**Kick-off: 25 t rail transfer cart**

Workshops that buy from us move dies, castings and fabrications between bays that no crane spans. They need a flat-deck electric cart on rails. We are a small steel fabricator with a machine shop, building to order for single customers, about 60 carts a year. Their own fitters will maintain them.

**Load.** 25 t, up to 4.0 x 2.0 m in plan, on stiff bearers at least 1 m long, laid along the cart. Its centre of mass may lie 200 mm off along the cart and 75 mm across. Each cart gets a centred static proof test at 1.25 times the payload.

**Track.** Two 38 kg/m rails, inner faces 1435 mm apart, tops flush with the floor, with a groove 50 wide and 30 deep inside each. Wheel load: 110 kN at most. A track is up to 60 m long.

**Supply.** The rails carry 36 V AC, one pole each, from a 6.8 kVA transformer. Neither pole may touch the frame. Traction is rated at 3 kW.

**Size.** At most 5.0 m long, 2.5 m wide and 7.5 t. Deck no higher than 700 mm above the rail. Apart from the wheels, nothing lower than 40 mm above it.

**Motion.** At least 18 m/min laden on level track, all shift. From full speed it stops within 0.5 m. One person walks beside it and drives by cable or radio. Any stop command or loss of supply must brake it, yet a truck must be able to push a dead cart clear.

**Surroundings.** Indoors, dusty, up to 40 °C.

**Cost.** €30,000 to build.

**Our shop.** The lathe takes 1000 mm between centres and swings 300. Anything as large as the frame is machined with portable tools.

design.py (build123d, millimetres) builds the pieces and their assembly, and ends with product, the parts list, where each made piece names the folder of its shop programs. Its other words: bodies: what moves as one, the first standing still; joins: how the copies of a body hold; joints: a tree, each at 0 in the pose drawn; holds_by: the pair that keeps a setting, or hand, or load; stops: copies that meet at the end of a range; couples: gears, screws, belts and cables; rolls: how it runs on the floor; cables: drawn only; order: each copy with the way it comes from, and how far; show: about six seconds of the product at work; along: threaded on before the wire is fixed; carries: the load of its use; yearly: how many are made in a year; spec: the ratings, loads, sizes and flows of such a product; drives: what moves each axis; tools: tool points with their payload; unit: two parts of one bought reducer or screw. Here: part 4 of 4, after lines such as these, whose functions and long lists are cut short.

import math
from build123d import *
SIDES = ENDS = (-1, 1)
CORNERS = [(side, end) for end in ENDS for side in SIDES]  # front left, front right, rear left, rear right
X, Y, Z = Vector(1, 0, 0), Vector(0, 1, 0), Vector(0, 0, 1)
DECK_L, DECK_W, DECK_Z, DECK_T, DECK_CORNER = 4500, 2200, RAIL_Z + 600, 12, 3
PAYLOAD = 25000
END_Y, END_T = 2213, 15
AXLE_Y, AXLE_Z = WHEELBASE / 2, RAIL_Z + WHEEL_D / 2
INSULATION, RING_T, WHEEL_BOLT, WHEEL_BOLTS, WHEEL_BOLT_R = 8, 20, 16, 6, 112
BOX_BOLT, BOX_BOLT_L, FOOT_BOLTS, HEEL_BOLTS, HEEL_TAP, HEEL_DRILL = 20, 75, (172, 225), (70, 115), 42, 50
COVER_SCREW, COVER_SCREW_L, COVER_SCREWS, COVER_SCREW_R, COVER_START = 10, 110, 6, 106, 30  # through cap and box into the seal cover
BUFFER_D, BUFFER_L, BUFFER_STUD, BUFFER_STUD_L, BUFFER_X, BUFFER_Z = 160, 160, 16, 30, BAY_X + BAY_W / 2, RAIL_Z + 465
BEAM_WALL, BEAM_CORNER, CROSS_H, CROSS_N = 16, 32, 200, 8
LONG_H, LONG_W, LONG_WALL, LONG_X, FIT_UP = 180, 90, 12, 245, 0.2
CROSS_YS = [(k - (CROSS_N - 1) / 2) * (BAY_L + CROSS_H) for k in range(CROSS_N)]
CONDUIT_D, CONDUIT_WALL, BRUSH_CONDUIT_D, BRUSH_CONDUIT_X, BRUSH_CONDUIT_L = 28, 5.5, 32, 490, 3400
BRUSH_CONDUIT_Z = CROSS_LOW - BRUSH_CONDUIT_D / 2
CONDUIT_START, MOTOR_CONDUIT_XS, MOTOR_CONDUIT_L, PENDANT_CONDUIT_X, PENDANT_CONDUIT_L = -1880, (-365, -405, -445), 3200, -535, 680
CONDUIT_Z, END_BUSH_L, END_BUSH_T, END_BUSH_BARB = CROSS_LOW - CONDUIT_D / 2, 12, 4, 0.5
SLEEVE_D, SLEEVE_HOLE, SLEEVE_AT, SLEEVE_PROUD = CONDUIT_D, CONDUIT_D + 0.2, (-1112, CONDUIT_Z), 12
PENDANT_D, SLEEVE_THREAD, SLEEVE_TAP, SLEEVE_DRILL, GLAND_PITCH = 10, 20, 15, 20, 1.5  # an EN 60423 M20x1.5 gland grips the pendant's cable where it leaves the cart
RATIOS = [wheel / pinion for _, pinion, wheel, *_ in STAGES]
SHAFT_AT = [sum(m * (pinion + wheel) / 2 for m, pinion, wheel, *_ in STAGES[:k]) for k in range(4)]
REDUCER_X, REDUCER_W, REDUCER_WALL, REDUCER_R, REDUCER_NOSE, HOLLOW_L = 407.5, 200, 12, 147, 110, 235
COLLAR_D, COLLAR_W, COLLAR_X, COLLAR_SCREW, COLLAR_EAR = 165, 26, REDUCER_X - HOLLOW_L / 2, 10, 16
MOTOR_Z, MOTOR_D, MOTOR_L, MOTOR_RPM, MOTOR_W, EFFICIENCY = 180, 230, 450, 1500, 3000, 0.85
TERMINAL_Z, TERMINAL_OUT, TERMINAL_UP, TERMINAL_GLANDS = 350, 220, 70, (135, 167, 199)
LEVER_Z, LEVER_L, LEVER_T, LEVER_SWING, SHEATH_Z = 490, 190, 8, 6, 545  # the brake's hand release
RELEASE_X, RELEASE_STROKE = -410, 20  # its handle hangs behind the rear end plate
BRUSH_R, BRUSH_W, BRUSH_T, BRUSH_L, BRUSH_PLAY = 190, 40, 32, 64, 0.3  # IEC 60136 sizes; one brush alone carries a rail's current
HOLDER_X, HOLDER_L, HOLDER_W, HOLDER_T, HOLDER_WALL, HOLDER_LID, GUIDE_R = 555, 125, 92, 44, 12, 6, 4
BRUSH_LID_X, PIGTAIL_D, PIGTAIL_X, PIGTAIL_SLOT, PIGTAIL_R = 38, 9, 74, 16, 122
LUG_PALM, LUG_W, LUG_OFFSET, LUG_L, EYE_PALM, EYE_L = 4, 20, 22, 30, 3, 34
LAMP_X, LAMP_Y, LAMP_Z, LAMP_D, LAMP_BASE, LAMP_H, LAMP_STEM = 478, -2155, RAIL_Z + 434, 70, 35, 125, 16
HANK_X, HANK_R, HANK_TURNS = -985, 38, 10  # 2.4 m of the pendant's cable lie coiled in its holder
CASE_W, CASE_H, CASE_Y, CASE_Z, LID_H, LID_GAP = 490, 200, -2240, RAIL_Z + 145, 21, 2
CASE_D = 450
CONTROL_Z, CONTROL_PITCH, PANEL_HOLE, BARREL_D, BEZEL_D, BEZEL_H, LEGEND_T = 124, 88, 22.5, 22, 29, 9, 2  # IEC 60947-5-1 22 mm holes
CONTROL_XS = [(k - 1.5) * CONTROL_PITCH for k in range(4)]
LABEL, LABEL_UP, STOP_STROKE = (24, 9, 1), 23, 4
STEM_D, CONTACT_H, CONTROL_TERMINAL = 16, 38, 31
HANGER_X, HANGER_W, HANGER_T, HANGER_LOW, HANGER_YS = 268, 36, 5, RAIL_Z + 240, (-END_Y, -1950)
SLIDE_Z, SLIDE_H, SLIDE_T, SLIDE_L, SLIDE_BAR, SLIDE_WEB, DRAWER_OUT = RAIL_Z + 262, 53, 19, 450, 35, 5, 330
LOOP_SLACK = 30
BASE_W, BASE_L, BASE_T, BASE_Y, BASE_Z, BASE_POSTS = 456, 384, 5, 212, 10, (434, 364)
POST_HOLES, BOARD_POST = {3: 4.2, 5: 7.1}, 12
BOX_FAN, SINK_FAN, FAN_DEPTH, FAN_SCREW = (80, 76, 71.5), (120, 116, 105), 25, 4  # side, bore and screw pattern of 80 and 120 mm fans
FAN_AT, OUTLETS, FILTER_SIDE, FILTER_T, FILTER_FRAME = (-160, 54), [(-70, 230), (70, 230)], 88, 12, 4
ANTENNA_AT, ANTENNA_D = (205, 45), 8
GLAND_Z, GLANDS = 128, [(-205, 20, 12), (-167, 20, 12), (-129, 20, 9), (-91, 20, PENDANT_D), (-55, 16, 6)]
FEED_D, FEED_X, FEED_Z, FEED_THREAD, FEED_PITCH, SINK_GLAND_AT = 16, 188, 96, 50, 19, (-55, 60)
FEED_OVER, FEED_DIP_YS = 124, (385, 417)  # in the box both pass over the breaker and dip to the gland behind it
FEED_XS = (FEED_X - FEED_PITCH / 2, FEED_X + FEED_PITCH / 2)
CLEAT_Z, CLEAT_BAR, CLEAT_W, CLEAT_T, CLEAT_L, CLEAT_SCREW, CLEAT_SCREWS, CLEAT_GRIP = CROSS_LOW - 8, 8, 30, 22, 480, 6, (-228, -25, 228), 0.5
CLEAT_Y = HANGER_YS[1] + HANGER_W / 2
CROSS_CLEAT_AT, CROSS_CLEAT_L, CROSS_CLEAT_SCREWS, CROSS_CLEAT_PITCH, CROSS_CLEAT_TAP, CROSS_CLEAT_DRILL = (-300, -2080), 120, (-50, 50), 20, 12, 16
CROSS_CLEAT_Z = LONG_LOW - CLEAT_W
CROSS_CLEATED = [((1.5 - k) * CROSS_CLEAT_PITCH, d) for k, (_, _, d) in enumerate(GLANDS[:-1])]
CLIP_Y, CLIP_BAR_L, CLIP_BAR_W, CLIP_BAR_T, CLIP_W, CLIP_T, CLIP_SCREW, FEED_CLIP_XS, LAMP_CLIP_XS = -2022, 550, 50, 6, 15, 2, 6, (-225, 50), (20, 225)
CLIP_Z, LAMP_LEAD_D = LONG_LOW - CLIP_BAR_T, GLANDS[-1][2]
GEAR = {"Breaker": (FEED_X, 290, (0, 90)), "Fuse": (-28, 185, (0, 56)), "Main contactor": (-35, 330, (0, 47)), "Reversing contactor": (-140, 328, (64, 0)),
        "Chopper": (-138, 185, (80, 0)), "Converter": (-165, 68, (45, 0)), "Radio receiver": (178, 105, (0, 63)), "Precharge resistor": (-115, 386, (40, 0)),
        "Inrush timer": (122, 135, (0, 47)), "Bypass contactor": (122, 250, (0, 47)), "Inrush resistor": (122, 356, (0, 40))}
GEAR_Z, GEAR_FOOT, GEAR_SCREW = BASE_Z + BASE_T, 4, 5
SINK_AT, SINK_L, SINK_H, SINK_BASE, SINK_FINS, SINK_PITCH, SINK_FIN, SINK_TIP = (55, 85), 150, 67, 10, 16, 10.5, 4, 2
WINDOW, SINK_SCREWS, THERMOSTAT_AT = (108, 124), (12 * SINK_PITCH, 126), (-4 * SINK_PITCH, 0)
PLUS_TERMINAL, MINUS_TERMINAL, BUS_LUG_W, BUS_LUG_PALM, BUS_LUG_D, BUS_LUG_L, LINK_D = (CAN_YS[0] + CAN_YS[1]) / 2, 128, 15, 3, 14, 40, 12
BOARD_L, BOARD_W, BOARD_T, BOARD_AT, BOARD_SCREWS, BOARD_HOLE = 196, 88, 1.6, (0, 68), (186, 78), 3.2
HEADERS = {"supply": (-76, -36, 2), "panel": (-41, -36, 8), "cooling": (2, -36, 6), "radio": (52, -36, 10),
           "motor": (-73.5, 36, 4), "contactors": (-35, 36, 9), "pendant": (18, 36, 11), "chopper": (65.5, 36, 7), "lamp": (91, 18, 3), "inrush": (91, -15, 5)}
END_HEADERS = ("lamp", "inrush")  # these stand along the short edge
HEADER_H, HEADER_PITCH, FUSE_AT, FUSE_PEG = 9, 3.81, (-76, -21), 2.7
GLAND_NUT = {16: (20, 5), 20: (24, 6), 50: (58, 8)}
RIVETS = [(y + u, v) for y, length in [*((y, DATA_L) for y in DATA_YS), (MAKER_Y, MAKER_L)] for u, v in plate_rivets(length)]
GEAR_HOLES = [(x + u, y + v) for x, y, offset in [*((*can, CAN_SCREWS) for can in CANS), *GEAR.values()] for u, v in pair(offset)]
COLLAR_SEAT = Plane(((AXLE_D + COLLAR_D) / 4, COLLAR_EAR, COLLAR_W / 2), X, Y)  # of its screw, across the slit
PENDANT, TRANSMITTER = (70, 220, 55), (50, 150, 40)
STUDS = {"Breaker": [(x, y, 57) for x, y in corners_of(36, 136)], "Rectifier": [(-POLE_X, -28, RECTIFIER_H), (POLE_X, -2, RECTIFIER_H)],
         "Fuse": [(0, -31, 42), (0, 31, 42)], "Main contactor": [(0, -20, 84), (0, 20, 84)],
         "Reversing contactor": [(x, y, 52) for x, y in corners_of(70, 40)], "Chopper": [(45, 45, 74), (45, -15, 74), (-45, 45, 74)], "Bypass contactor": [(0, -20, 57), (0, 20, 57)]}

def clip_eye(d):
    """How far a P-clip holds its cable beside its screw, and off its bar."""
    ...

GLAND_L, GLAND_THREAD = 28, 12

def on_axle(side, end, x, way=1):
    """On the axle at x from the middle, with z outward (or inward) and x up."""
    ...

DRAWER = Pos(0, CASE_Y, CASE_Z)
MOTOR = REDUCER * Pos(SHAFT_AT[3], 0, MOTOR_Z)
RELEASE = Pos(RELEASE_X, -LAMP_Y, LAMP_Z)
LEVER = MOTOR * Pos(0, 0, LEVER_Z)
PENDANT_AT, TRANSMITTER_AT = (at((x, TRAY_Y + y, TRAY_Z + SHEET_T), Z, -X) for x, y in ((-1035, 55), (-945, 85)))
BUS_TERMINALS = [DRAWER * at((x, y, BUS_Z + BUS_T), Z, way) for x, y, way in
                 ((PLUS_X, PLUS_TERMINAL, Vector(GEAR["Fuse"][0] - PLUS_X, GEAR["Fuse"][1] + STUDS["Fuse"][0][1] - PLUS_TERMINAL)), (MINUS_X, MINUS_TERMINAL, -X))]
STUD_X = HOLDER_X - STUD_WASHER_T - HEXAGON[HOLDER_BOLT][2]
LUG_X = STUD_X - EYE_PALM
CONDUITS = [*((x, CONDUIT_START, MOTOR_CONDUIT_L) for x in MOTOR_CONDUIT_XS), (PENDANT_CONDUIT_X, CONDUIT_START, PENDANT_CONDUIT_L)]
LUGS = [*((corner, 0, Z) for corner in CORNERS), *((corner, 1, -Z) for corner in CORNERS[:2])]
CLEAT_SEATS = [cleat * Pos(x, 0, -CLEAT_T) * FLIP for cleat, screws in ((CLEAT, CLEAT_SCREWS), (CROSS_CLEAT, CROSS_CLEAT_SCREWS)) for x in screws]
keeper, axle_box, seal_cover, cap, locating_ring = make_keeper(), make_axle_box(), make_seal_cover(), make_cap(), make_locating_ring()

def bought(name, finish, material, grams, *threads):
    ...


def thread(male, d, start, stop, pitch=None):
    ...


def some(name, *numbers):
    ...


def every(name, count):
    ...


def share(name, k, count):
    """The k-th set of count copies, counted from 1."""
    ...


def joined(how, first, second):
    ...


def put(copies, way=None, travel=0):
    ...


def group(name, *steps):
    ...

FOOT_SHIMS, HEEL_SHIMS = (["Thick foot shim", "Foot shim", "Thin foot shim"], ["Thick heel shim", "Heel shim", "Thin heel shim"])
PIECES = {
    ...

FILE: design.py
    "Lid gasket": bought("self-adhesive soft sealing strip 10 x 4", "black rubber", "foam", 8),
    "Antenna": bought("433 MHz bulkhead stub antenna", "black plastic", "ABS", 15, thread(True, ANTENNA_D, (0, 0, 0), (0, 0, -12))),
    **{f"{size} gland": bought(f"nylon cable gland M{d}x1.5{insert}", "black plastic", "PA6", grams, thread(True, d, (0, 0, 0), (0, 0, -GLAND_THREAD), 1.5))
       for size, d, insert, grams in (("Large", 20, "", 12), ("Small", 16, "", 8), ("Supply", FEED_THREAD, " with two-hole insert", 75))},
    **{f"{size} gland nut": bought(f"nylon lock nut M{d}x1.5", "black plastic", "PA6", grams, thread(False, d, (0, 0, 0), (0, 0, GLAND_NUT[d][1]), 1.5))
       for size, d, grams in (("Large", 20, 2), ("Small", 16, 2), ("Supply", FEED_THREAD, 10))},
}

# Copies by corner (1 to 4) and by side (1 left, 2 right)
AXLES = {1: "Axle-1", 2: "Axle-1", 3: "Drive axle-1", 4: "Drive axle-1"}
SEATS = dict(enumerate(["Mirrored seat-1", "Seat-1", "Seat-2", "Mirrored seat-2"], 1))
OUTER_WEBS, SKIRTS = {1: "Left web-1", 2: "Outer web-1"}, {1: "Left skirt-1", 2: "Skirt-1"}
CONTROLS = [("Pilot lamp", "lens"), ("Key switch", "barrel"), ("Stop button", "mushroom"), ("Selector", "knob")]
REDUCER_PARTS = ["Reducer case-1", "Reducer output shaft-1", "Reducer slow shaft-1", "Reducer fast shaft-1", "Reducer input shaft-1"]
ROTOR_PARTS = ["Motor rotor-1", "Motor key-1", "Brake hub-1", "Brake disc-1", "Motor fan-1"]
MOTOR_PARTS = ["Motor stator-1", "Brake pressure plate-1", "Brake coil-1", "Brake lever-1", "Fan cowl-1", *ROTOR_PARTS]
BUS_BARS = ["Bus bar-1", "Minus bus bar-1"]
SLIDE_PARTS = ("Slide rail", "Slide bar", "Slide lock lever")


def turning(k):
    """All that turns with the wheel at corner k."""
    counts = {"Axle key": 1, "Hub": 1, "Wheel": 1, "Insulating sleeve": 1, "Insulating washer": 2, "Bolt sleeve": WHEEL_BOLTS, "Clamp ring": 1, "Wheel bolt washer": WHEEL_BOLTS, "Wheel bolt": WHEEL_BOLTS,
              "Seal sleeve": 1, "Bearing inner ring": 1, "Axle end plate": 1, "End plate washer": 3, "End plate screw": 3}
    return [copy for name, count in counts.items() for copy in share(name, k, count)]


BODIES = {
    "frame": ["Deck-1"],
    "driven wheelset": ["Drive axle-1", *turning(3), *turning(4), "Reducer key-1", "Reducer output shaft-1", "Reducer spacer-1", "Reducer collar-1", "Reducer collar screw-1"],
    "idler wheelset": ["Axle-1", *turning(1), *turning(2)],
    "slow shaft": ["Reducer slow shaft-1"],
    "fast shaft": ["Reducer fast shaft-1"],
    "motor rotor": ["Reducer input shaft-1", *ROTOR_PARTS],
    "brake lever": ["Brake lever-1"],
    "release handle": ["Release handle-1"],
    "drawer": [copy for name, count in {
        "Control box": 1, "Control box lid": 1, "Side rim": 2, "End rim": 2, "Lid gasket": 1, "Lid screw": 4, "Slide bar": 2, "Slide lock lever": 2, "Slide bar screw": 6, "Legend plate": 4, "Legend label": 4,
        **{f"{kind} {part}": 1 for kind, _ in CONTROLS for part in ("bezel", "block")}, "Pilot lamp lens": 1, "Plate standoff": 4, "Mounting plate": 1, "Mounting plate screw": 4, **dict.fromkeys(GEAR, 1), "Rectifier": 1,
        "Switchgear screw": len(GEAR_HOLES), "Rectifier screw": 2, "Board standoff": 4, "Relay board": 1, "Board screw": 4, "Box fan": 1, "Box fan screw": 4, "Antenna": 1, "Antenna nut": 1,
        "Heat sink": 1, "Heat sink screw": 4, "Heat sink fan": 1, "Heat sink fan screw": 4, "Thermostat": 1, "Capacitor": 3, "Bus bar": 1, "Minus bus bar": 1, "Bus bar washer": 8, "Bus bar screw": 8,
        "Bus bar nut": 2, "Bus lug": 2, "Bus lug washer": 2, "Bus lug screw": 2, "Air filter": 3, "Filter mat": 3, "Filter screw": 8, "Filter nut": 8, "Large gland": 4, "Large gland nut": 4, "Small gland": 2, "Small gland nut": 2, "Supply gland": 1, "Supply gland nut": 1}.items() for copy in every(name, count)],
    **{kind.lower(): [f"{kind} {head}-1"] for kind, head in CONTROLS[1:]},
}


def girder_welds(s):
    """MAG fillet welds of side s: the girder, its ribs and its skirt."""
    webs, top, bottom, ks = [f"Inner web-{s}", OUTER_WEBS[s]], [f"Top flange-{s}"], [f"Bottom flange-{s}"], (s, s + 2)
    seats, lifting = [SEATS[k] for k in ks], some("Lifting rib", *ks)
    ribs = [*share("Seat rib", s, 2), *share("Seat rib", s + 2, 2), *lifting, *share("Outrigger", s, 4)]
    return [*joined("weld", [*share("Diaphragm", s, 6), *some("Bay rib", *ks)], top + webs), *joined("weld", webs, [*top, *bottom, "Deck-1", *every("End plate", 2)]),
            *joined("weld", seats, [webs[1], *bottom]), *joined("weld", ribs, [webs[1], "Deck-1", SKIRTS[s]]), *joined("weld", lifting, bottom),
            *joined("weld", [SKIRTS[s]], ["Deck-1", *every("End plate", 2)]), *joined("weld", every("Cross beam", CROSS_N), webs[:1]),
            *(weld for k in ks for weld in [*joined("weld", [SEATS[k]], [f"Bay rib-{k}", *share("Seat rib", k, 2), f"End plate-{(k + 1) // 2}", f"Foot pad-{k}", f"Heel pad-{k}"]),
                                            *joined("weld", [f"Stiffener-{k}"], [webs[1], SEATS[k], f"Lifting rib-{k}"])])]


def beam_welds(s):
    """MAG fillet welds of side s: the long beam and what hangs under the deck."""
    stops, lengths = ["End plate-1", *every("Cross beam", CROSS_N), "End plate-2"], share("Long beam", s, CROSS_N + 1)
    return [*(weld for k, length in enumerate(lengths) for weld in joined("weld", [length], ["Deck-1", *stops[k:k + 2]])),
            *joined("weld", share("Hanger", s, 2), [lengths[0], f"Runner-{s}"]), [f"Hanger-{2 * s}", "Cleat bar-1", "weld"], [lengths[0], "Clip bar-1", "weld"],
            [f"Brush hanger-{s}", stops[1], "weld"], [f"Brush hanger-{s + 2}", stops[-2], "weld"], *joined("weld", [f"Brush conduit-{s}"], stops[2:-2])]  # the conduit with 309L wire


# The buffers' studs and the screws of the axle boxes' covers, of the drawer and of the pendant holder are set with threadlocker, the covers' and the heat sink's faces with sealant, and the bridge with heat paste, which aren't listed
JOINS = [
    *girder_welds(1), *girder_welds(2), *beam_welds(1), *beam_welds(2),
    *joined("weld", ["Deck-1"], [*every("Cross beam", CROSS_N), *every("End plate", 2)]),
    *joined("weld", every("Motor conduit", 3), every("Cross beam", CROSS_N - 1)), *joined("weld", ["Pendant conduit-1"], every("Cross beam", 2)),
    *joined("weld", every("Torque lug", 2), [f"Cross beam-{CROSS_N - 1}"]), ["Lamp bracket-1", "End plate-1", "weld"], ["Release bracket-1", "End plate-2", "weld"],
    *joined("weld", ["Cable sleeve-1"], ["Inner web-1", "Left web-1"]), ["Cross cleat bar-1", "Long beam-1", "weld"],
    *joined("weld", ["Control box-1"], [*every("Side rim", 2), *every("End rim", 2)]),  # spot and plug welds
    *(fit for k in AXLES for fit in [*joined("press", [AXLES[k]], [f"Hub-{k}", f"Bearing inner ring-{k}"]), [f"Axle box dowel-{k}", f"Axle box-{k}", "press"],
                                     *joined("press", [f"Insulating sleeve-{k}"], [f"Hub-{k}", f"Wheel-{k}"]), [f"Lip seal-{k}", f"Seal cover-{k}", "press"]]),
    *joined("press", every("Torque arm bush", 2), ["Torque arm-1"]), ["Sleeve bush-1", "Cable sleeve-1", "press"],
    *([f"Conduit bush-{n}", conduit, "press"] for n, conduit in enumerate(2 * [*every("Motor conduit", 3), "Pendant conduit-1"], 1)),
    *([f"Brush conduit bush-{n}", conduit, "press"] for n, conduit in enumerate(2 * every("Brush conduit", 2), 1)),
    *joined("press", [*every("Plate standoff", 4), *every("Filter nut", 8)], ["Control box-1"]), *joined("press", every("Board standoff", 4), ["Mounting plate-1"]),
    *([f"Bus bar nut-{n}", bar, "press"] for n, bar in enumerate(BUS_BARS, 1)),
    *([f"Legend label-{n}", f"Legend plate-{n}", "glue"] for n in range(1, 5)), ["Lid gasket-1", "Control box lid-1", "glue"],  # self-adhesive
    ["Reducer collar-1", "Drive axle-1", "clamp"], *joined("rests", ["Pendant-1", "Radio transmitter-1"], ["Pendant holder-1"]),
]


def girder_steps(s):
    out, ks = SIDES[s - 1] * X, (s, s + 2)
    return group(f"girder {s}", put(f"Top flange-{s}"), put([*share("Diaphragm", s, 6), *some("Bay rib", *ks)], -Z, 50), put(f"Inner web-{s}", -out, 50), put(OUTER_WEBS[s], out, 50),
                 put([SEATS[k] for k in ks], -Z, 320), put(f"Bottom flange-{s}", -Z, 150))


def wheel_steps(k):
    out = CORNERS[k - 1][0] * X
    inner, outer = share("Insulating washer", k, 2)
    return group(f"wheel {k}", put(f"Hub-{k}"), put(inner, out, 100), put(f"Insulating sleeve-{k}", out, 100), put(f"Wheel-{k}", out, 130), put(share("Bolt sleeve", k, WHEEL_BOLTS), out, 110),
                 put(outer, out, 60), put(f"Clamp ring-{k}", out, 50), put(share("Wheel bolt washer", k, WHEEL_BOLTS), -out, 45), put(share("Wheel bolt", k, WHEEL_BOLTS), -out, 130))


def locating_ring(k, which, way):
    """Only the left bearings are located; the right ones float."""
    return [put(f"Locating ring-{k + which}", way, 70)] if k % 2 else []


def axle_end_steps(k):
    """With the cap's screws out, the box slides off its bearing, which then comes off by its inner ring."""
    out = CORNERS[k - 1][0] * X
    return [put(f"Axle key-{k}", Z, 30), put(f"@wheel {k}", out, 240), put(f"Seal sleeve-{k}", out, 90), put(f"@seal cover {k}", out, 90), *locating_ring(k, 0, out),
            put([f"Bearing outer ring-{k}", f"Bearing inner ring-{k}"], out, 70), put(f"@axle box {k}", out, 90), put(f"Axle end plate-{k}", out, 30),
            put(share("End plate washer", k, 3), out, 30), put(share("End plate screw", k, 3), out, 50),
            *locating_ring(k, 1, out), put(f"Axle box cap-{k}", out, 40), put([*share("Cap screw", k, COVER_SCREWS), f"Grease nipple-{k}"], out, 125)]


def wheelset_steps(name, left, *between):
    ks = (left, left + 1)
    return [*(step for k in ks for step in (wheel_steps(k), group(f"seal cover {k}", put(f"Seal cover-{k}"), put(f"Lip seal-{k}", CORNERS[k - 1][0] * X, 30)),
                                            group(f"axle box {k}", put(f"Axle box-{k}"), put(f"Axle box dowel-{k}", Z, 40)))),
            group(name, put(AXLES[left]), *between, *axle_end_steps(left), *axle_end_steps(left + 1)), put(f"@{name}", -Z, 480),
            *(put([f"{foot}-{k}", f"{heel}-{k}"], CORNERS[k - 1][0] * X, 150) for k in ks for foot, heel in zip(FOOT_SHIMS, HEEL_SHIMS)),
            *(put([copy for k in ks for copy in share(part, k, 4)[n:n + 2]], way, travel)
              for n, way in ((0, -Z), (2, -CORNERS[left - 1][1] * Y)) for part, travel in (("Axle box washer", 20), ("Axle box bolt", BOX_BOLT_L + 15)))]


def collector_steps(k):
    side, end = CORNERS[k - 1]
    out, front = side * X, end * Y
    return [group(f"collector {k}", put(f"Brush holder-{k}"), put(f"Terminal washer-{2 * k - 1}", out, 130), put(f"Terminal stud-{k}", out, 160), put(f"Terminal washer-{2 * k}", -out, 35),
                  put(f"Terminal nut-{k}", -out, 35), put(f"Brush spring-{k}", out, 130),
                  put(f"Carbon brush-{k}", -front, 45), put(f"Brush lid-{k}", -front, 20), put(share("Brush lid washer", k, 2), -front, 10), put(share("Brush lid screw", k, 2), -front, 30),
                  put(f"Pigtail eye-{k}", -out, 40), *(put(f"Cable lug-{n}", -out, 40) for n, lug in enumerate(LUGS, 1) if lug[0] == (side, end)), put(f"Lug washer-{k}", -out, 40), put(f"Lug nut-{k}", -out, 40)),
            put(f"@collector {k}", -Z, 200), put(share("Brush holder bolt", k, 2), front, 85), put(share("Brush holder washer", k, 2), -front, 22), put(share("Brush holder nut", k, 2), -front, 20)]


# The last three units stand in the driver's way to the heat sink's screws, so they follow those
GEAR_COPIES, GEAR_SCREWS = [f"{name}-1" for name in GEAR], every("Switchgear screw", len(GEAR_HOLES))
DRAWER_STEPS = [
    group("gear plate", put("Mounting plate-1"), put(every("Board standoff", 4), -Z, 20), put([*GEAR_COPIES[:-3], *every("Capacitor", 3)], Z, 20), put(GEAR_SCREWS[:-6], Z, 120),
          put("Relay board-1", Z, 100), put(every("Board screw", 4), Z, 100)),
    *(group(f"bar {n}", put(bar), put(f"Bus bar nut-{n}", -Z, 10)) for n, bar in enumerate(BUS_BARS, 1)),
    group("bridge", put("Heat sink-1"), put(["Rectifier-1", "Thermostat-1"], -Y, 20), put(every("Rectifier screw", 2), -Y, 50), put("Heat sink fan-1", Y, 20), put(every("Heat sink fan screw", 4), Y, 100),
          put("@bar 1", -Y, 20), put("@bar 2", -Y, 20), put(some("Bus bar washer", 7, 8), -Y, 310), put(some("Bus bar screw", 7, 8), -Y, 320)),
    group("lid", put("Control box lid-1"), put("Lid gasket-1", -Z, 30)),
    group("drawer", put("Control box-1"), put(every("Side rim", 2), Z, 40), put(every("End rim", 2), Z, 40), put(every("Plate standoff", 4), -Z, 20), put(every("Filter nut", 8), Z, 200),
          *(step for s, side in enumerate(SIDES, 1) for step in (put([f"{part}-{s}" for part in SLIDE_PARTS], side * X, 30), put(share("Slide bar screw", s, 3), -side * X, 20))),
          put("Box fan-1", -Y, 40), put(["Air filter-1", "Filter mat-1"], Y, 20), put(every("Box fan screw", 4), Y, 30),
          *(put([f"Air filter-{n}", f"Filter mat-{n}"], -Z, 20) for n in (2, 3)), put(every("Filter screw", 8), -Z, 30),
          put(["Antenna-1", *every("Large gland", 4), *every("Small gland", 2), "Supply gland-1"], Y, 20), put(["Antenna nut-1", *every("Large gland nut", 4), *every("Small gland nut", 2), "Supply gland nut-1"], -Y, 14),
          put("@gear plate", Z, 200), put(every("Mounting plate screw", 4), Z, 200), {"put": ["@bridge"], "path": [[0, 0, 5], [0, 350, 0]]}, put(every("Heat sink screw", 4), -Y, 20),
          put(GEAR_COPIES[-3:], Z, 200), put(GEAR_SCREWS[-6:], Z, 200), put(every("Bus bar washer", 6), Z, 80), put(every("Bus bar screw", 6), Z, 80),
          *(put(every(part, 2), Z, 80) for part in ("Bus lug", "Bus lug washer", "Bus lug screw")),
          *(step for n, (kind, head) in enumerate(CONTROLS, 1) for step in (put([f"Legend plate-{n}", f"Legend label-{n}"], -Y, 10), put([f"{kind} bezel-1", f"{kind} {head}-1"], -Y, 30))),
          put([f"{kind} block-1" for kind, _ in CONTROLS], Y, 20), put("@lid", Z, 30), put(share("Lid screw", 1, 2), -X, 15), put(share("Lid screw", 2, 2), X, 15)),
    put("@drawer", -Y, 620), *(put(share(part, s, 3), side * X, 20) for s, side in enumerate(SIDES, 1) for part in ("Slide rail washer", "Slide rail screw")),
]

COLLAR_WAY = (on_axle(1, 1, COLLAR_X, -1) * COLLAR_SEAT.location).z_axis.direction

# The frame is welded and fitted out face down, so most pieces come from what is later below
ORDER = [
    put("Deck-1"), put(every("Cross beam", CROSS_N), -Z, 50), girder_steps(1), girder_steps(2), put("@girder 1", -X, 500), put("@girder 2", X, 500), put(every("Torque lug", 2), -Z, 200),
    put(every("End plate", 2), -Z, 300), put(every("Long beam", 2 * (CROSS_N + 1)), -Z, 450),
    *(step for s, side in enumerate(SIDES, 1) for step in (
        put([*share("Seat rib", s, 2), *share("Seat rib", s + 2, 2), *some("Lifting rib", s, s + 2), *share("Outrigger", s, 4)], side * X, 220),
        put(some("Stiffener", s, s + 2), side * X, 220), put(SKIRTS[s], side * X, 50))),
    put([*every("Foot pad", 4), *every("Heel pad", 4)], -Z, 320),
    put("Clip bar-1", -Z, 250), put("Cross cleat bar-1", -Z, 250),
    put([*every("Hanger", 4), *every("Brush hanger", 4), "Lamp bracket-1", "Release bracket-1"], -Z, 400), put([*every("Runner", 2), "Cleat bar-1"], -Z, 250), put("Cable sleeve-1", -X, 320),
    *(put(conduit, -Z, 250) for conduit in ("Pendant conduit-1", *every("Brush conduit", 2), *some("Motor conduit", 3, 2, 1))),
    *(put([*share("Conduit bush", n, len(CONDUITS)), *share("Brush conduit bush", n, 2)], end * Y, 20) for n, end in enumerate(ENDS, 1)), put("Sleeve bush-1", X, 20), put("Pendant gland-1", -X, 200),
    *wheelset_steps("idler wheelset", 1),
    *wheelset_steps("driven wheelset", 3, put("Reducer collar-1", X, 640), put("Reducer collar screw-1", COLLAR_WAY, 70), put("Reducer key-1", Z, 30), put(REDUCER_PARTS, X, 700), put("Reducer spacer-1", X, 360)),
    {"put": MOTOR_PARTS, "path": [[-100, 0, 0], [0, 0, -350]]}, put(every("Motor washer", 4), -X, 660), put(every("Motor bolt", 4), -X, 660),
    group("torque arm", put("Torque arm-1"), put(every("Torque arm bush", 2), X, 50)), put("@torque arm", -Y, 110), put(every("Torque arm bolt", 2), X, 110), put(every("Torque arm nut", 2), -X, 40),
    *(step for k in AXLES for step in collector_steps(k)),
    put(["Lamp base-1", "Lamp lens-1"], -Z, 200), {"put": ["Lamp nut-1"], "path": [[0, 0, 25], [0, 80, 0], [0, 0, -350]]},
    put(["Release sleeve-1", "Release handle-1"], -Z, 200), {"put": ["Release nut-1"], "path": [[0, 0, 25], [0, -80, 0], [0, 0, -350]]},
    put(["Cable cleat-1", "Cross cleat-1", *every("Feed clip", 2), *every("Lamp lead clip", 2)], -Z, 180), put(every("Cable cleat washer", len(CLEAT_SEATS)), -Z, 150),
    put([*every("Cable cleat screw", len(CLEAT_SEATS)), *every("Clip screw", 4)], -Z, 180),
    *(put(share("Buffer", n, 2), end * Y, 60) for n, end in enumerate(ENDS, 1)),
    *DRAWER_STEPS,
    put([*every("Data plate", 2), "Maker plate-1"], -X, 30), put(every("Rivet", len(RIVETS)), -X, 30),
    put("Pendant holder-1", -X, 220), put(every("Pendant holder washer", 2), -X, 220), put(every("Pendant holder bolt", 2), -X, 220),
    {"put": ["Pendant-1", "Radio transmitter-1"], "path": [[0, 0, 130], [-220, 0, 0]]},
]

RATIO = math.prod(RATIOS)
AXLE_TORQUE = round(MOTOR_W / (MOTOR_RPM * math.pi / 30) * RATIO * EFFICIENCY, -1)
SHAFTS = ["driven wheelset", "slow shaft", "fast shaft", "motor rotor"]


def way(body, d, *points):
    """A cable's way through points, with each corner rounded to a little over three diameters."""
    points, radius = [Vector(p) for p in points], 3.2 * d
    runs = [(b - a).normalized() for a, b in zip(points, points[1:])]
    stations = [(points[0], runs[0])]
    for corner, before, after in zip(points[1:], runs, runs[1:]):
        cut = radius * math.tan(math.radians(before.get_angle(after)) / 2)
        stations += [(corner - before * cut, before), (corner + after * cut, after)]
    if (points[-1] - stations[-1][0]).length > 2 or len(stations) == 1:
        stations.append((points[-1], runs[-1]))
    return [[body, [round(v, 1) for v in place], [round(v, 3) for v in run]] for place, run in stations]


def cable(d, colour, *ways):
    return {"d": d, "finish": f"{colour} rubber", "through": [station for stations in ways for station in stations]}


def in_box(*points):
    return [DRAWER.position + Vector(p) for p in points]


def stud_top(name, k):
    x, y, z = STUDS[name][k]
    return (SINK_AT[0] + x, CASE_D - z, SINK_AT[1] + y) if name == "Rectifier" else on_unit(name, x, y, z)


def from_bar(k, colour, stud, run=0):
    """From the lug on a bus bar, straight on for a run, and down onto a stud."""
    start, turn = ((BUS_TERMINALS[k] * Pos(BUS_LUG_L + x, 0, BUS_LUG_D / 2 + 0.5)).position for x in (0, run))
    stop, = in_box(stud)
    return cable(LINK_D, colour, way("drawer", LINK_D, start, *[turn] * bool(run), (stop.X, stop.Y, start.Z), stop))


def on_unit(name, x, y, z):
    return (GEAR[name][0] + x, GEAR[name][1] + y, GEAR_Z + z)


def header(name, poles=0):
    """A point on a header, so many poles from its middle."""
    x, y = (0, poles * HEADER_PITCH) if name in END_HEADERS else (poles * HEADER_PITCH, 0)
    return (BOARD_AT[0] + HEADERS[name][0] + x, BOARD_AT[1] + HEADERS[name][1] + y, BASE_Z + BOARD_POST + BOARD_T + HEADER_H)


def lead(d, colour, start, stop, height, *via):
    """A lead in the box that leaves one terminal upright, runs level at a height, and meets the other upright."""
    return wire(d, colour, start, *((*p[:2], height) for p in (start, *via, stop)), stop)


def wire(d, colour, *points):
    return cable(d, colour, way("drawer", d, *in_box(*points)))


def panel_lead(k):
    """The key switch stands over its poles; the leads from the right pass in front of the other plugs."""
    start, stop = (CONTROL_XS[k], CONTROL_TERMINAL, CONTROL_Z - CONTACT_H / 2), header("panel", 2 * k - 3)
    if CONTROLS[k][0] == "Key switch":
        return wire(4, "grey", start, stop)
    return lead(4, "grey", start, stop, 90 - 6 * k, *([(start[0] - 25, 15), (stop[0] + 25, 15)] if start[0] > 0 else []))


def to_cleat(x, z, d, *inside):
    """From points in the box through a gland, round the rolling loop above the lid, and up to the cleat. Gives the stations, and the cable's height there."""
    level, mouth = CLEAT_Z + CLEAT_GRIP - d / 2, CASE_D + GLAND_L + LOOP_SLACK
    radius = (level - CASE_Z - z) / 2
    loop = [["drawer", list(*in_box((x, mouth + radius, z + radius))), [0, 0, 1]], ["drawer", list(*in_box((x, mouth, z + 2 * radius))), [0, -1, 0]]]
    return way("drawer", d, *in_box(*inside, (x, mouth, z))) + loop, level


def outgoing(gland, terminal, via, across, *beyond, then=()):
    """From a terminal in the box to the cleat, across the cart at the y and z of its next grip, and on along the frame."""
    x, _, d = GLANDS[gland]
    stations, level = to_cleat(x, GLAND_Z, d, terminal, *((*p[:2], (*p, GLAND_Z)[2]) for p in (terminal[:2], *via)))
    return cable(d, "black", stations, way("frame", d, (x, CLEAT_Y + CLEAT_W / 2, level), (x, *across), *beyond), then)


def to_conduit(gland, terminal, via, *beyond, then=()):
    """Through the cross cleat, and back into a conduit."""
    y, d = CROSS_CLEATED[gland]
    across = (CROSS_CLEAT_AT[1] + y, CROSS_CLEAT_Z + CLEAT_GRIP - d / 2)
    return outgoing(gland, terminal, via, across, (beyond[0][0], *across), *beyond, then=then)

def lamp_lead():
    """It passes under the left feed, and then rises to its clips."""
    beside, off = clip_eye(LAMP_LEAD_D)
    y, z = CLIP_Y - beside, CLIP_Z - off
    return outgoing(4, header("lamp"), [(110, 140), (110, 200, 160), (110, 385, 160), (GLANDS[4][0], 385)], (y, CLEAT_Z + CLEAT_GRIP - LAMP_LEAD_D / 2),
                    (LAMP_CLIP_XS[0] - CLIP_W, y, z), (LONG_X + LONG_W + 40, y, z), (LAMP_X - 80, LAMP_Y, LAMP_TOP), (LAMP_X, LAMP_Y, LAMP_TOP), (LAMP_X, LAMP_Y, LAMP_Z))


def lug_end(side, end, layer):
    return Vector(side * (LUG_X - layer * LUG_PALM - LUG_L), end * (AXLE_Y + BRUSH_R), AXLE_Z + (1 - 2 * layer) * LUG_OFFSET)


def feed(side):
    """From the breaker to a front brush; the left one rides over the other cables in its clips."""
    beside, off = clip_eye(FEED_D)
    x, stud, lug, turn, down = FEED_XS[side > 0], stud_top("Breaker", side > 0), lug_end(side, -1, 1), CLIP_Y + beside, side * (HANGER_X + HANGER_W + 24)
    stations, level = to_cleat(x, FEED_Z, FEED_D, stud, (*stud[:2], FEED_OVER), (x, FEED_DIP_YS[0], FEED_OVER), (x, FEED_DIP_YS[1], FEED_Z))
    over = [(x, turn, level), (down, turn, level)] if side > 0 else [(x, turn, level), (FEED_CLIP_XS[1] + CLIP_W, turn, CLIP_Z - off), (down, turn, CLIP_Z - off)]
    return cable(FEED_D, "black", stations, way("frame", FEED_D, (x, CLEAT_Y + CLEAT_W / 2, level), *over, (down, lug.Y, lug.Z + 85), lug - side * 60 * X, lug))


def to_bridge():
    """One pole goes straight from the breaker to the bridge. The other passes the bypass contactor, with the inrush resistor across it; the timer lies between the two."""
    switched, direct, outlet, inlet = (*(stud_top("Breaker", k) for k in (2, 3)), *(stud_top("Bypass contactor", k) for k in (0, 1)))
    lower, upper = (stud_top("Rectifier", k) for k in (0, 1))
    return [wire(FEED_D, "brown", direct, (direct[0] - 4, lower[1], direct[2]), lower),
            wire(FEED_D, "brown", switched, (inlet[0] - 2, 353, inlet[2]), inlet),
            wire(FEED_D, "brown", outlet, (*outlet[:2], 139), (outlet[0] + 6, upper[1], 92), upper),
            wire(5, "brown", on_unit("Inrush resistor", 0, 10, 26), on_unit("Inrush resistor", 0, 10, 44), (150, 378, 72), switched),
            wire(5, "brown", on_unit("Inrush resistor", -6, 26, 26), on_unit("Inrush resistor", -6, 26, 56), (90, 390, upper[2]), upper),
            lead(3.5, "brown", switched, on_unit("Inrush timer", 6, 30, 45), 94, (143, 335), (143, 200)),
            lead(3.5, "brown", direct, on_unit("Inrush timer", 6, 18, 45), 106, (165, 325), (150, 200))]


def brush_link(side):
    def rising(end):
        lug = lug_end(side, end, 0)
        return [lug, lug - side * 72 * X, (side * BRUSH_CONDUIT_X, lug.Y, BRUSH_CONDUIT_Z)]

    return cable(FEED_D, "black", way("frame", FEED_D, *rising(-1), *rising(1)[::-1]))


def pigtail(side, end):
    """Out through the lid's slot and back to its eye, in a loop that opens as the brush wears."""
    start, stop = HOLDER_X + PIGTAIL_X, STUD_X - EYE_PALM / 2
    points = [(start, BRUSH_R - BRUSH_T / 2), (start, PIGTAIL_R), (stop, PIGTAIL_R), (stop, BRUSH_R - EYE_L)]
    return cable(PIGTAIL_D, "brown", way("frame", PIGTAIL_D, *((side * x, end * (AXLE_Y + r), AXLE_Z) for x, r in points)))


def release_cable():
    tip, over = (LEVER * Pos(-LEVER_L, 0, LEVER_T / 2)).position, AXLE_Z + 105
    points = [(RELEASE_X, tip.Y, AXLE_Z), (RELEASE_X, AXLE_Y - 70, over), (RELEASE_X, CROSS_YS[-1] + CROSS_H, over), (RELEASE_X, -LAMP_Y - 90, LAMP_TOP), (RELEASE_X, -LAMP_Y, LAMP_TOP), RELEASE.position]
    stations = way("frame", 6, tip, *points)
    return cable(6, "black", [["brake lever", *stations[0][1:]], *stations[1:-1], ["release handle", *stations[-1][1:]]])


def to_motor(k):
    gland = (MOTOR * Pos(-TERMINAL_GLANDS[k], TERMINAL_UP, TERMINAL_Z)).position
    return [(MOTOR_CONDUIT_XS[k], gland.Y, CONDUIT_Z), (gland.X, gland.Y, CONDUIT_Z), gland]


PENDANT_TAIL = (PENDANT_AT * Pos(0, PENDANT[1] / 2 + 30, PENDANT[2] / 2)).position
LAMP_TOP = LAMP_Z + 65


def hank():
    """The pendant's spare cable winds down from its sleeve, and ends at the pendant."""
    quarters, (y, top) = 4 * HANK_TURNS, SLEEVE_AT
    fall, stations = (top - PENDANT_TAIL.Z) / quarters, []
    for k in range(1, quarters):
        u, v = math.sin(k * math.pi / 2), math.cos(k * math.pi / 2)
        place, run = (HANK_X - HANK_R * u, y + HANK_R * (1 - v), top - k * fall), Vector(-v, u, -2 * fall / math.pi / HANK_R).normalized()
        stations.append(["frame", [round(c, 1) for c in place], [round(c, 3) for c in run]])
    return stations + way("frame", PENDANT_D, (HANK_X, y, PENDANT_TAIL.Z), (PENDANT_TAIL.X, y, PENDANT_TAIL.Z), PENDANT_TAIL)


# Supply rails
#   36 V AC, 189 A at most at the motor's rating: floor transformer, rails, wheels, four 200 A brushes, 70 mm2 90 C leads (240 A), 200 A breaker, 250 A bypass contactor, 400 A bridge. Both poles are isolated from the frame.
#   The capacitors charge through 0.47 ohm across the bypass contactor (100 A at most, 290 J). A timer on the breaker's outlet closes it after 5 s, onto 2 V and 80 A, and opens it as soon as the rails go dead.
#   In the same 5 s the chopper's own capacitors charge through 33 ohm across the main contactor, which then closes onto about 1 V. The 1.5 A that this passes stop at the open reversing contactor.
#   The bridge loses 220 W into 0.29 m2 of fins outside the box, 0.17 K/W under their own fan. Filtered air takes the other 180 W out, 15 K warmer.
#   36 to 50 V DC, 105 A (210 A for the 1.4 s of a laden start, when it sags to about 28 V at the track's far end): bridge, 80 mm2 bars, three capacitors (157 A of ripple at most, 171 A allowed),
#   150 A fuse, main contactor, 275 A chopper, reversing contactor, on 35 mm2 links. The chopper is set to 36 V out at most, and to fall back from 210 to 105 A after 10 s.
#   24 V DC, 6 A: converter, from behind the fuse, to the relay board; 4 A when running. It is set to 25.5 V, so that the brake has 22 V behind the stop chain, which carries 3 A.
# Loads and inputs
#   Motor 3 kW: chopper and reversing contactor, two 35 mm2 leads in conduits. Its brake (1.7 A, relay K4), thermostat and hand release switch: 4 x 1.5 mm2 in a conduit.
#   Main contactor coil 0.5 A: relay K1. Reversing coils 0.5 A: K2 and K3. Chopper enable, and warning lamp with sounder 0.3 A: K4. Bypass coil 0.25 A: the timer. Fans 0.4 A and pilot lamp: straight off the board's fuse.
#   Key switch, panel stop, pendant stop, the heat sink's and the motor's thermostat, the hand release switch, the bypass's auxiliary contact, the chopper's fault contact and the radio's stop relays lie in series and feed K1.
#   Opening any drops the main contactor and lets the brake close, until start is pressed again. Nothing bridges the radio's stop relays, so driving by cable needs a live transmitter too.
#   The pendant's stop also opens K1's return, so that no single short in its cable defeats it. Start passes the mirror contacts of the main and the reversing contactor, so a welded one bars it.
#   The selector gives start, direction and (by K5) speed to the pendant (12 x 0.75 mm2) or the radio receiver; a diode in each command keeps one station from feeding the other. The transmitter runs on its own cells; a lost signal acts as its stop.
CABLES = [
    *(run(side) for run in (feed, brush_link) for side in SIDES),
    *(pigtail(*corner) for corner in CORNERS),
    to_conduit(0, stud_top("Reversing contactor", 2), [(GLANDS[0][0], 410)], *to_motor(0)),
    to_conduit(1, stud_top("Reversing contactor", 3), [(GLANDS[1][0], 400)], *to_motor(1)),
    to_conduit(2, header("motor"), [(GLANDS[2][0], 160), (GLANDS[2][0], 185, 160), (GLANDS[2][0], 350, 160), (GLANDS[2][0], 420)], *to_motor(2)),
    to_conduit(3, header("pendant"), [(-62, 108), (-62, 360), (GLANDS[3][0], 410)], (PENDANT_CONDUIT_X, *SLEEVE_AT), (HANK_X, *SLEEVE_AT), then=hank()),
    lamp_lead(),
    release_cable(),
    *to_bridge(),
    from_bar(0, "red", stud_top("Fuse", 0)),
    lead(LINK_D, "red", stud_top("Fuse", 1), stud_top("Main contactor", 0), 140),
    lead(LINK_D, "red", stud_top("Main contactor", 1), stud_top("Chopper", 0), 155),
    from_bar(1, "blue", stud_top("Chopper", 1), 50),
    lead(LINK_D, "red", stud_top("Chopper", 0), stud_top("Reversing contactor", 1), 130),
    lead(LINK_D, "blue", stud_top("Chopper", 2), stud_top("Reversing contactor", 0), 130),
    *(wire(3.5, "red", on_unit("Precharge resistor", x, 0, 26), on_unit("Precharge resistor", x, 0, 84), (-70, y, stud[2]), stud)
      for x, y, stud in ((-24, 335, stud_top("Main contactor", 0)), (24, 368, stud_top("Main contactor", 1)))),
    lead(4, "grey", on_unit("Inrush timer", 0, -28, 45), header("inrush", -1.5), 74),
    lead(5, "grey", on_unit("Bypass contactor", -15, -30, 46), header("inrush", 1), 78, (102, 190), (102, 95)),
    lead(3.5, "red", stud_top("Fuse", 1), on_unit("Converter", 15, 25, 32), 105),
    lead(3.5, "blue", stud_top("Chopper", 1), on_unit("Converter", -15, 25, 32), 115),
    lead(5, "grey", on_unit("Converter", 20, -20, 32), header("supply"), 66),
    *(panel_lead(k) for k in range(len(CONTROLS))),
    lead(7, "grey", on_unit("Radio receiver", -15, -15, 45), header("radio"), 88),
    lead(5, "grey", on_unit("Main contactor", -15, -30, 73), header("contactors", 2.5), 112, (-54, 140)),
    lead(5, "grey", on_unit("Reversing contactor", 0, -26, 41), header("contactors", -2), 96, (-140, 135)),
    lead(6, "grey", on_unit("Chopper", 58, -45, 63), header("chopper"), 102),
    wire(3.5, "grey", (FAN_AT[0] + BOX_FAN[0] / 2, CASE_D - 15, FAN_AT[1] + 30), (0, CASE_D - 15, FAN_AT[1] + 30), (0, 60, FAN_AT[1] + 30), (*header("cooling", -2)[:2], 70), header("cooling", -2)),
    wire(6, "grey", (SINK_AT[0] - SINK_FAN[0] / 2, CASE_D + SINK_H + FAN_DEPTH / 2, SINK_GLAND_AT[1]), (SINK_GLAND_AT[0], CASE_D + SINK_H + FAN_DEPTH / 2, SINK_GLAND_AT[1]),
         (SINK_GLAND_AT[0], 410, SINK_GLAND_AT[1]), (2, 410, 62), (2, 125, 62), (*header("cooling")[:2], 66), header("cooling")),
    wire(3.5, "grey", (SINK_AT[0] + THERMOSTAT_AT[0], CASE_D - 14, SINK_AT[1]), (SINK_AT[0] + THERMOSTAT_AT[0], 400, SINK_AT[1]), (8, 375, 94), (8, 60, 94), (*header("cooling", 2)[:2], 80), header("cooling", 2)),
    wire(3, "black", (ANTENNA_AT[0], CASE_D - 12, ANTENNA_AT[1]), (ANTENNA_AT[0], 426, ANTENNA_AT[1]), (234, 400, 35), (234, 200, 35), on_unit("Radio receiver", 25, 75, 32), on_unit("Radio receiver", 25, 55, 32)),
]

product = {
    "name": "Rail transfer cart",
    "yearly": 60,
    "pieces": PIECES,
    "bodies": BODIES,
    "joins": JOINS,
    "joints": [
        *({"name": name, "type": "hinge", "on": "frame", "moves": name, "at": [REDUCER_X if y else 0, AXLE_Y - y, AXLE_Z], "axis": [1, 0, 0]} for name, y in zip(SHAFTS, SHAFT_AT)),
        {"name": "idler wheelset", "type": "hinge", "on": "frame", "moves": "idler wheelset", "at": [0, -AXLE_Y, AXLE_Z], "axis": [1, 0, 0]},
        {"name": "release handle", "type": "slide", "on": "frame", "moves": "release handle", "at": list(RELEASE.position), "axis": [0, 0, -1], "range": [0, RELEASE_STROKE], "holds_by": ["Release sleeve-1", "Release handle-1"]},
        {"name": "brake lever", "type": "hinge", "on": "frame", "moves": "brake lever", "at": list(LEVER.position), "axis": [0, 0, 1], "range": [0, LEVER_SWING]},
        {"name": "drawer", "type": "slide", "on": "frame", "moves": "drawer", "at": [0, CASE_Y + CASE_D / 2, SLIDE_Z], "axis": [0, -1, 0], "range": [0, DRAWER_OUT], "holds_by": ["Slide rail-1", "Slide bar-1"]},
        *({"name": kind.lower(), "type": how, "on": "drawer", "moves": kind.lower(), "at": [x, CASE_Y, CASE_Z + CONTROL_Z], "axis": [0, 1, 0], "range": travel, "holds_by": [f"{kind} bezel-1", f"{kind} {head}-1"]}
          for (kind, head), x, (how, travel) in zip(CONTROLS[1:], CONTROL_XS[1:], (("hinge", [0, 90]), ("slide", [0, STOP_STROKE]), ("hinge", [-45, 45])))),
    ],
    "stops": [{"joint": "drawer", "at": end, "between": ["Slide bar-1", "Slide rail-1"]} for end in (0, DRAWER_OUT)],
    "couples": [{"follows": SHAFTS[k + 1], "drive": SHAFTS[k], "ratio": -RATIOS[k], "between": [REDUCER_PARTS[k + 2], REDUCER_PARTS[k + 1]], "unit": True} for k in range(3)]
               + [{"follows": "brake lever", "drive": "release handle", "ratio": LEVER_SWING / RELEASE_STROKE, "cable": True}],
    "drives": [{"joint": "driven wheelset", "by": ["Motor stator-1", "Motor rotor-1"], "rated": AXLE_TORQUE, "peak": 2 * AXLE_TORQUE - 40, "speed": round(6 * MOTOR_RPM / RATIO), "brake": True}],
    "rolls": {"along": [0, -1, 0], "wheels": [["driven wheelset", "Wheel-3"], ["idler wheelset", "Wheel-1"]], "driven_by": "driven wheelset"},
    "tools": [{"on": "Deck-1", "at": [0, 0, DECK_Z], "payload_kg": PAYLOAD}],
    "carries": [{"on": ["Deck-1"], "newtons": round(PAYLOAD * 9.81)}],
    "cables": CABLES,
    "order": ORDER,
    "show": [{"move": {"key switch": 90, "selector": 45}, "light": True, "seconds": 0.4}, {"move": {"driven wheelset": 200}, "seconds": 2.2}, {"move": {"driven wheelset": 0}, "seconds": 2.2},
             {"move": {"stop button": STOP_STROKE}, "seconds": 0.2}, {"move": {"drawer": DRAWER_OUT}, "seconds": 0.8}, {"move": {"drawer": 0}, "seconds": 0.8}],
    "spec": {"size": [DECK_W, 2 * (END_Y + END_T + BUFFER_L), DECK_Z], "grams": 6500000, "volts": 36, "watts": MOTOR_W},
}
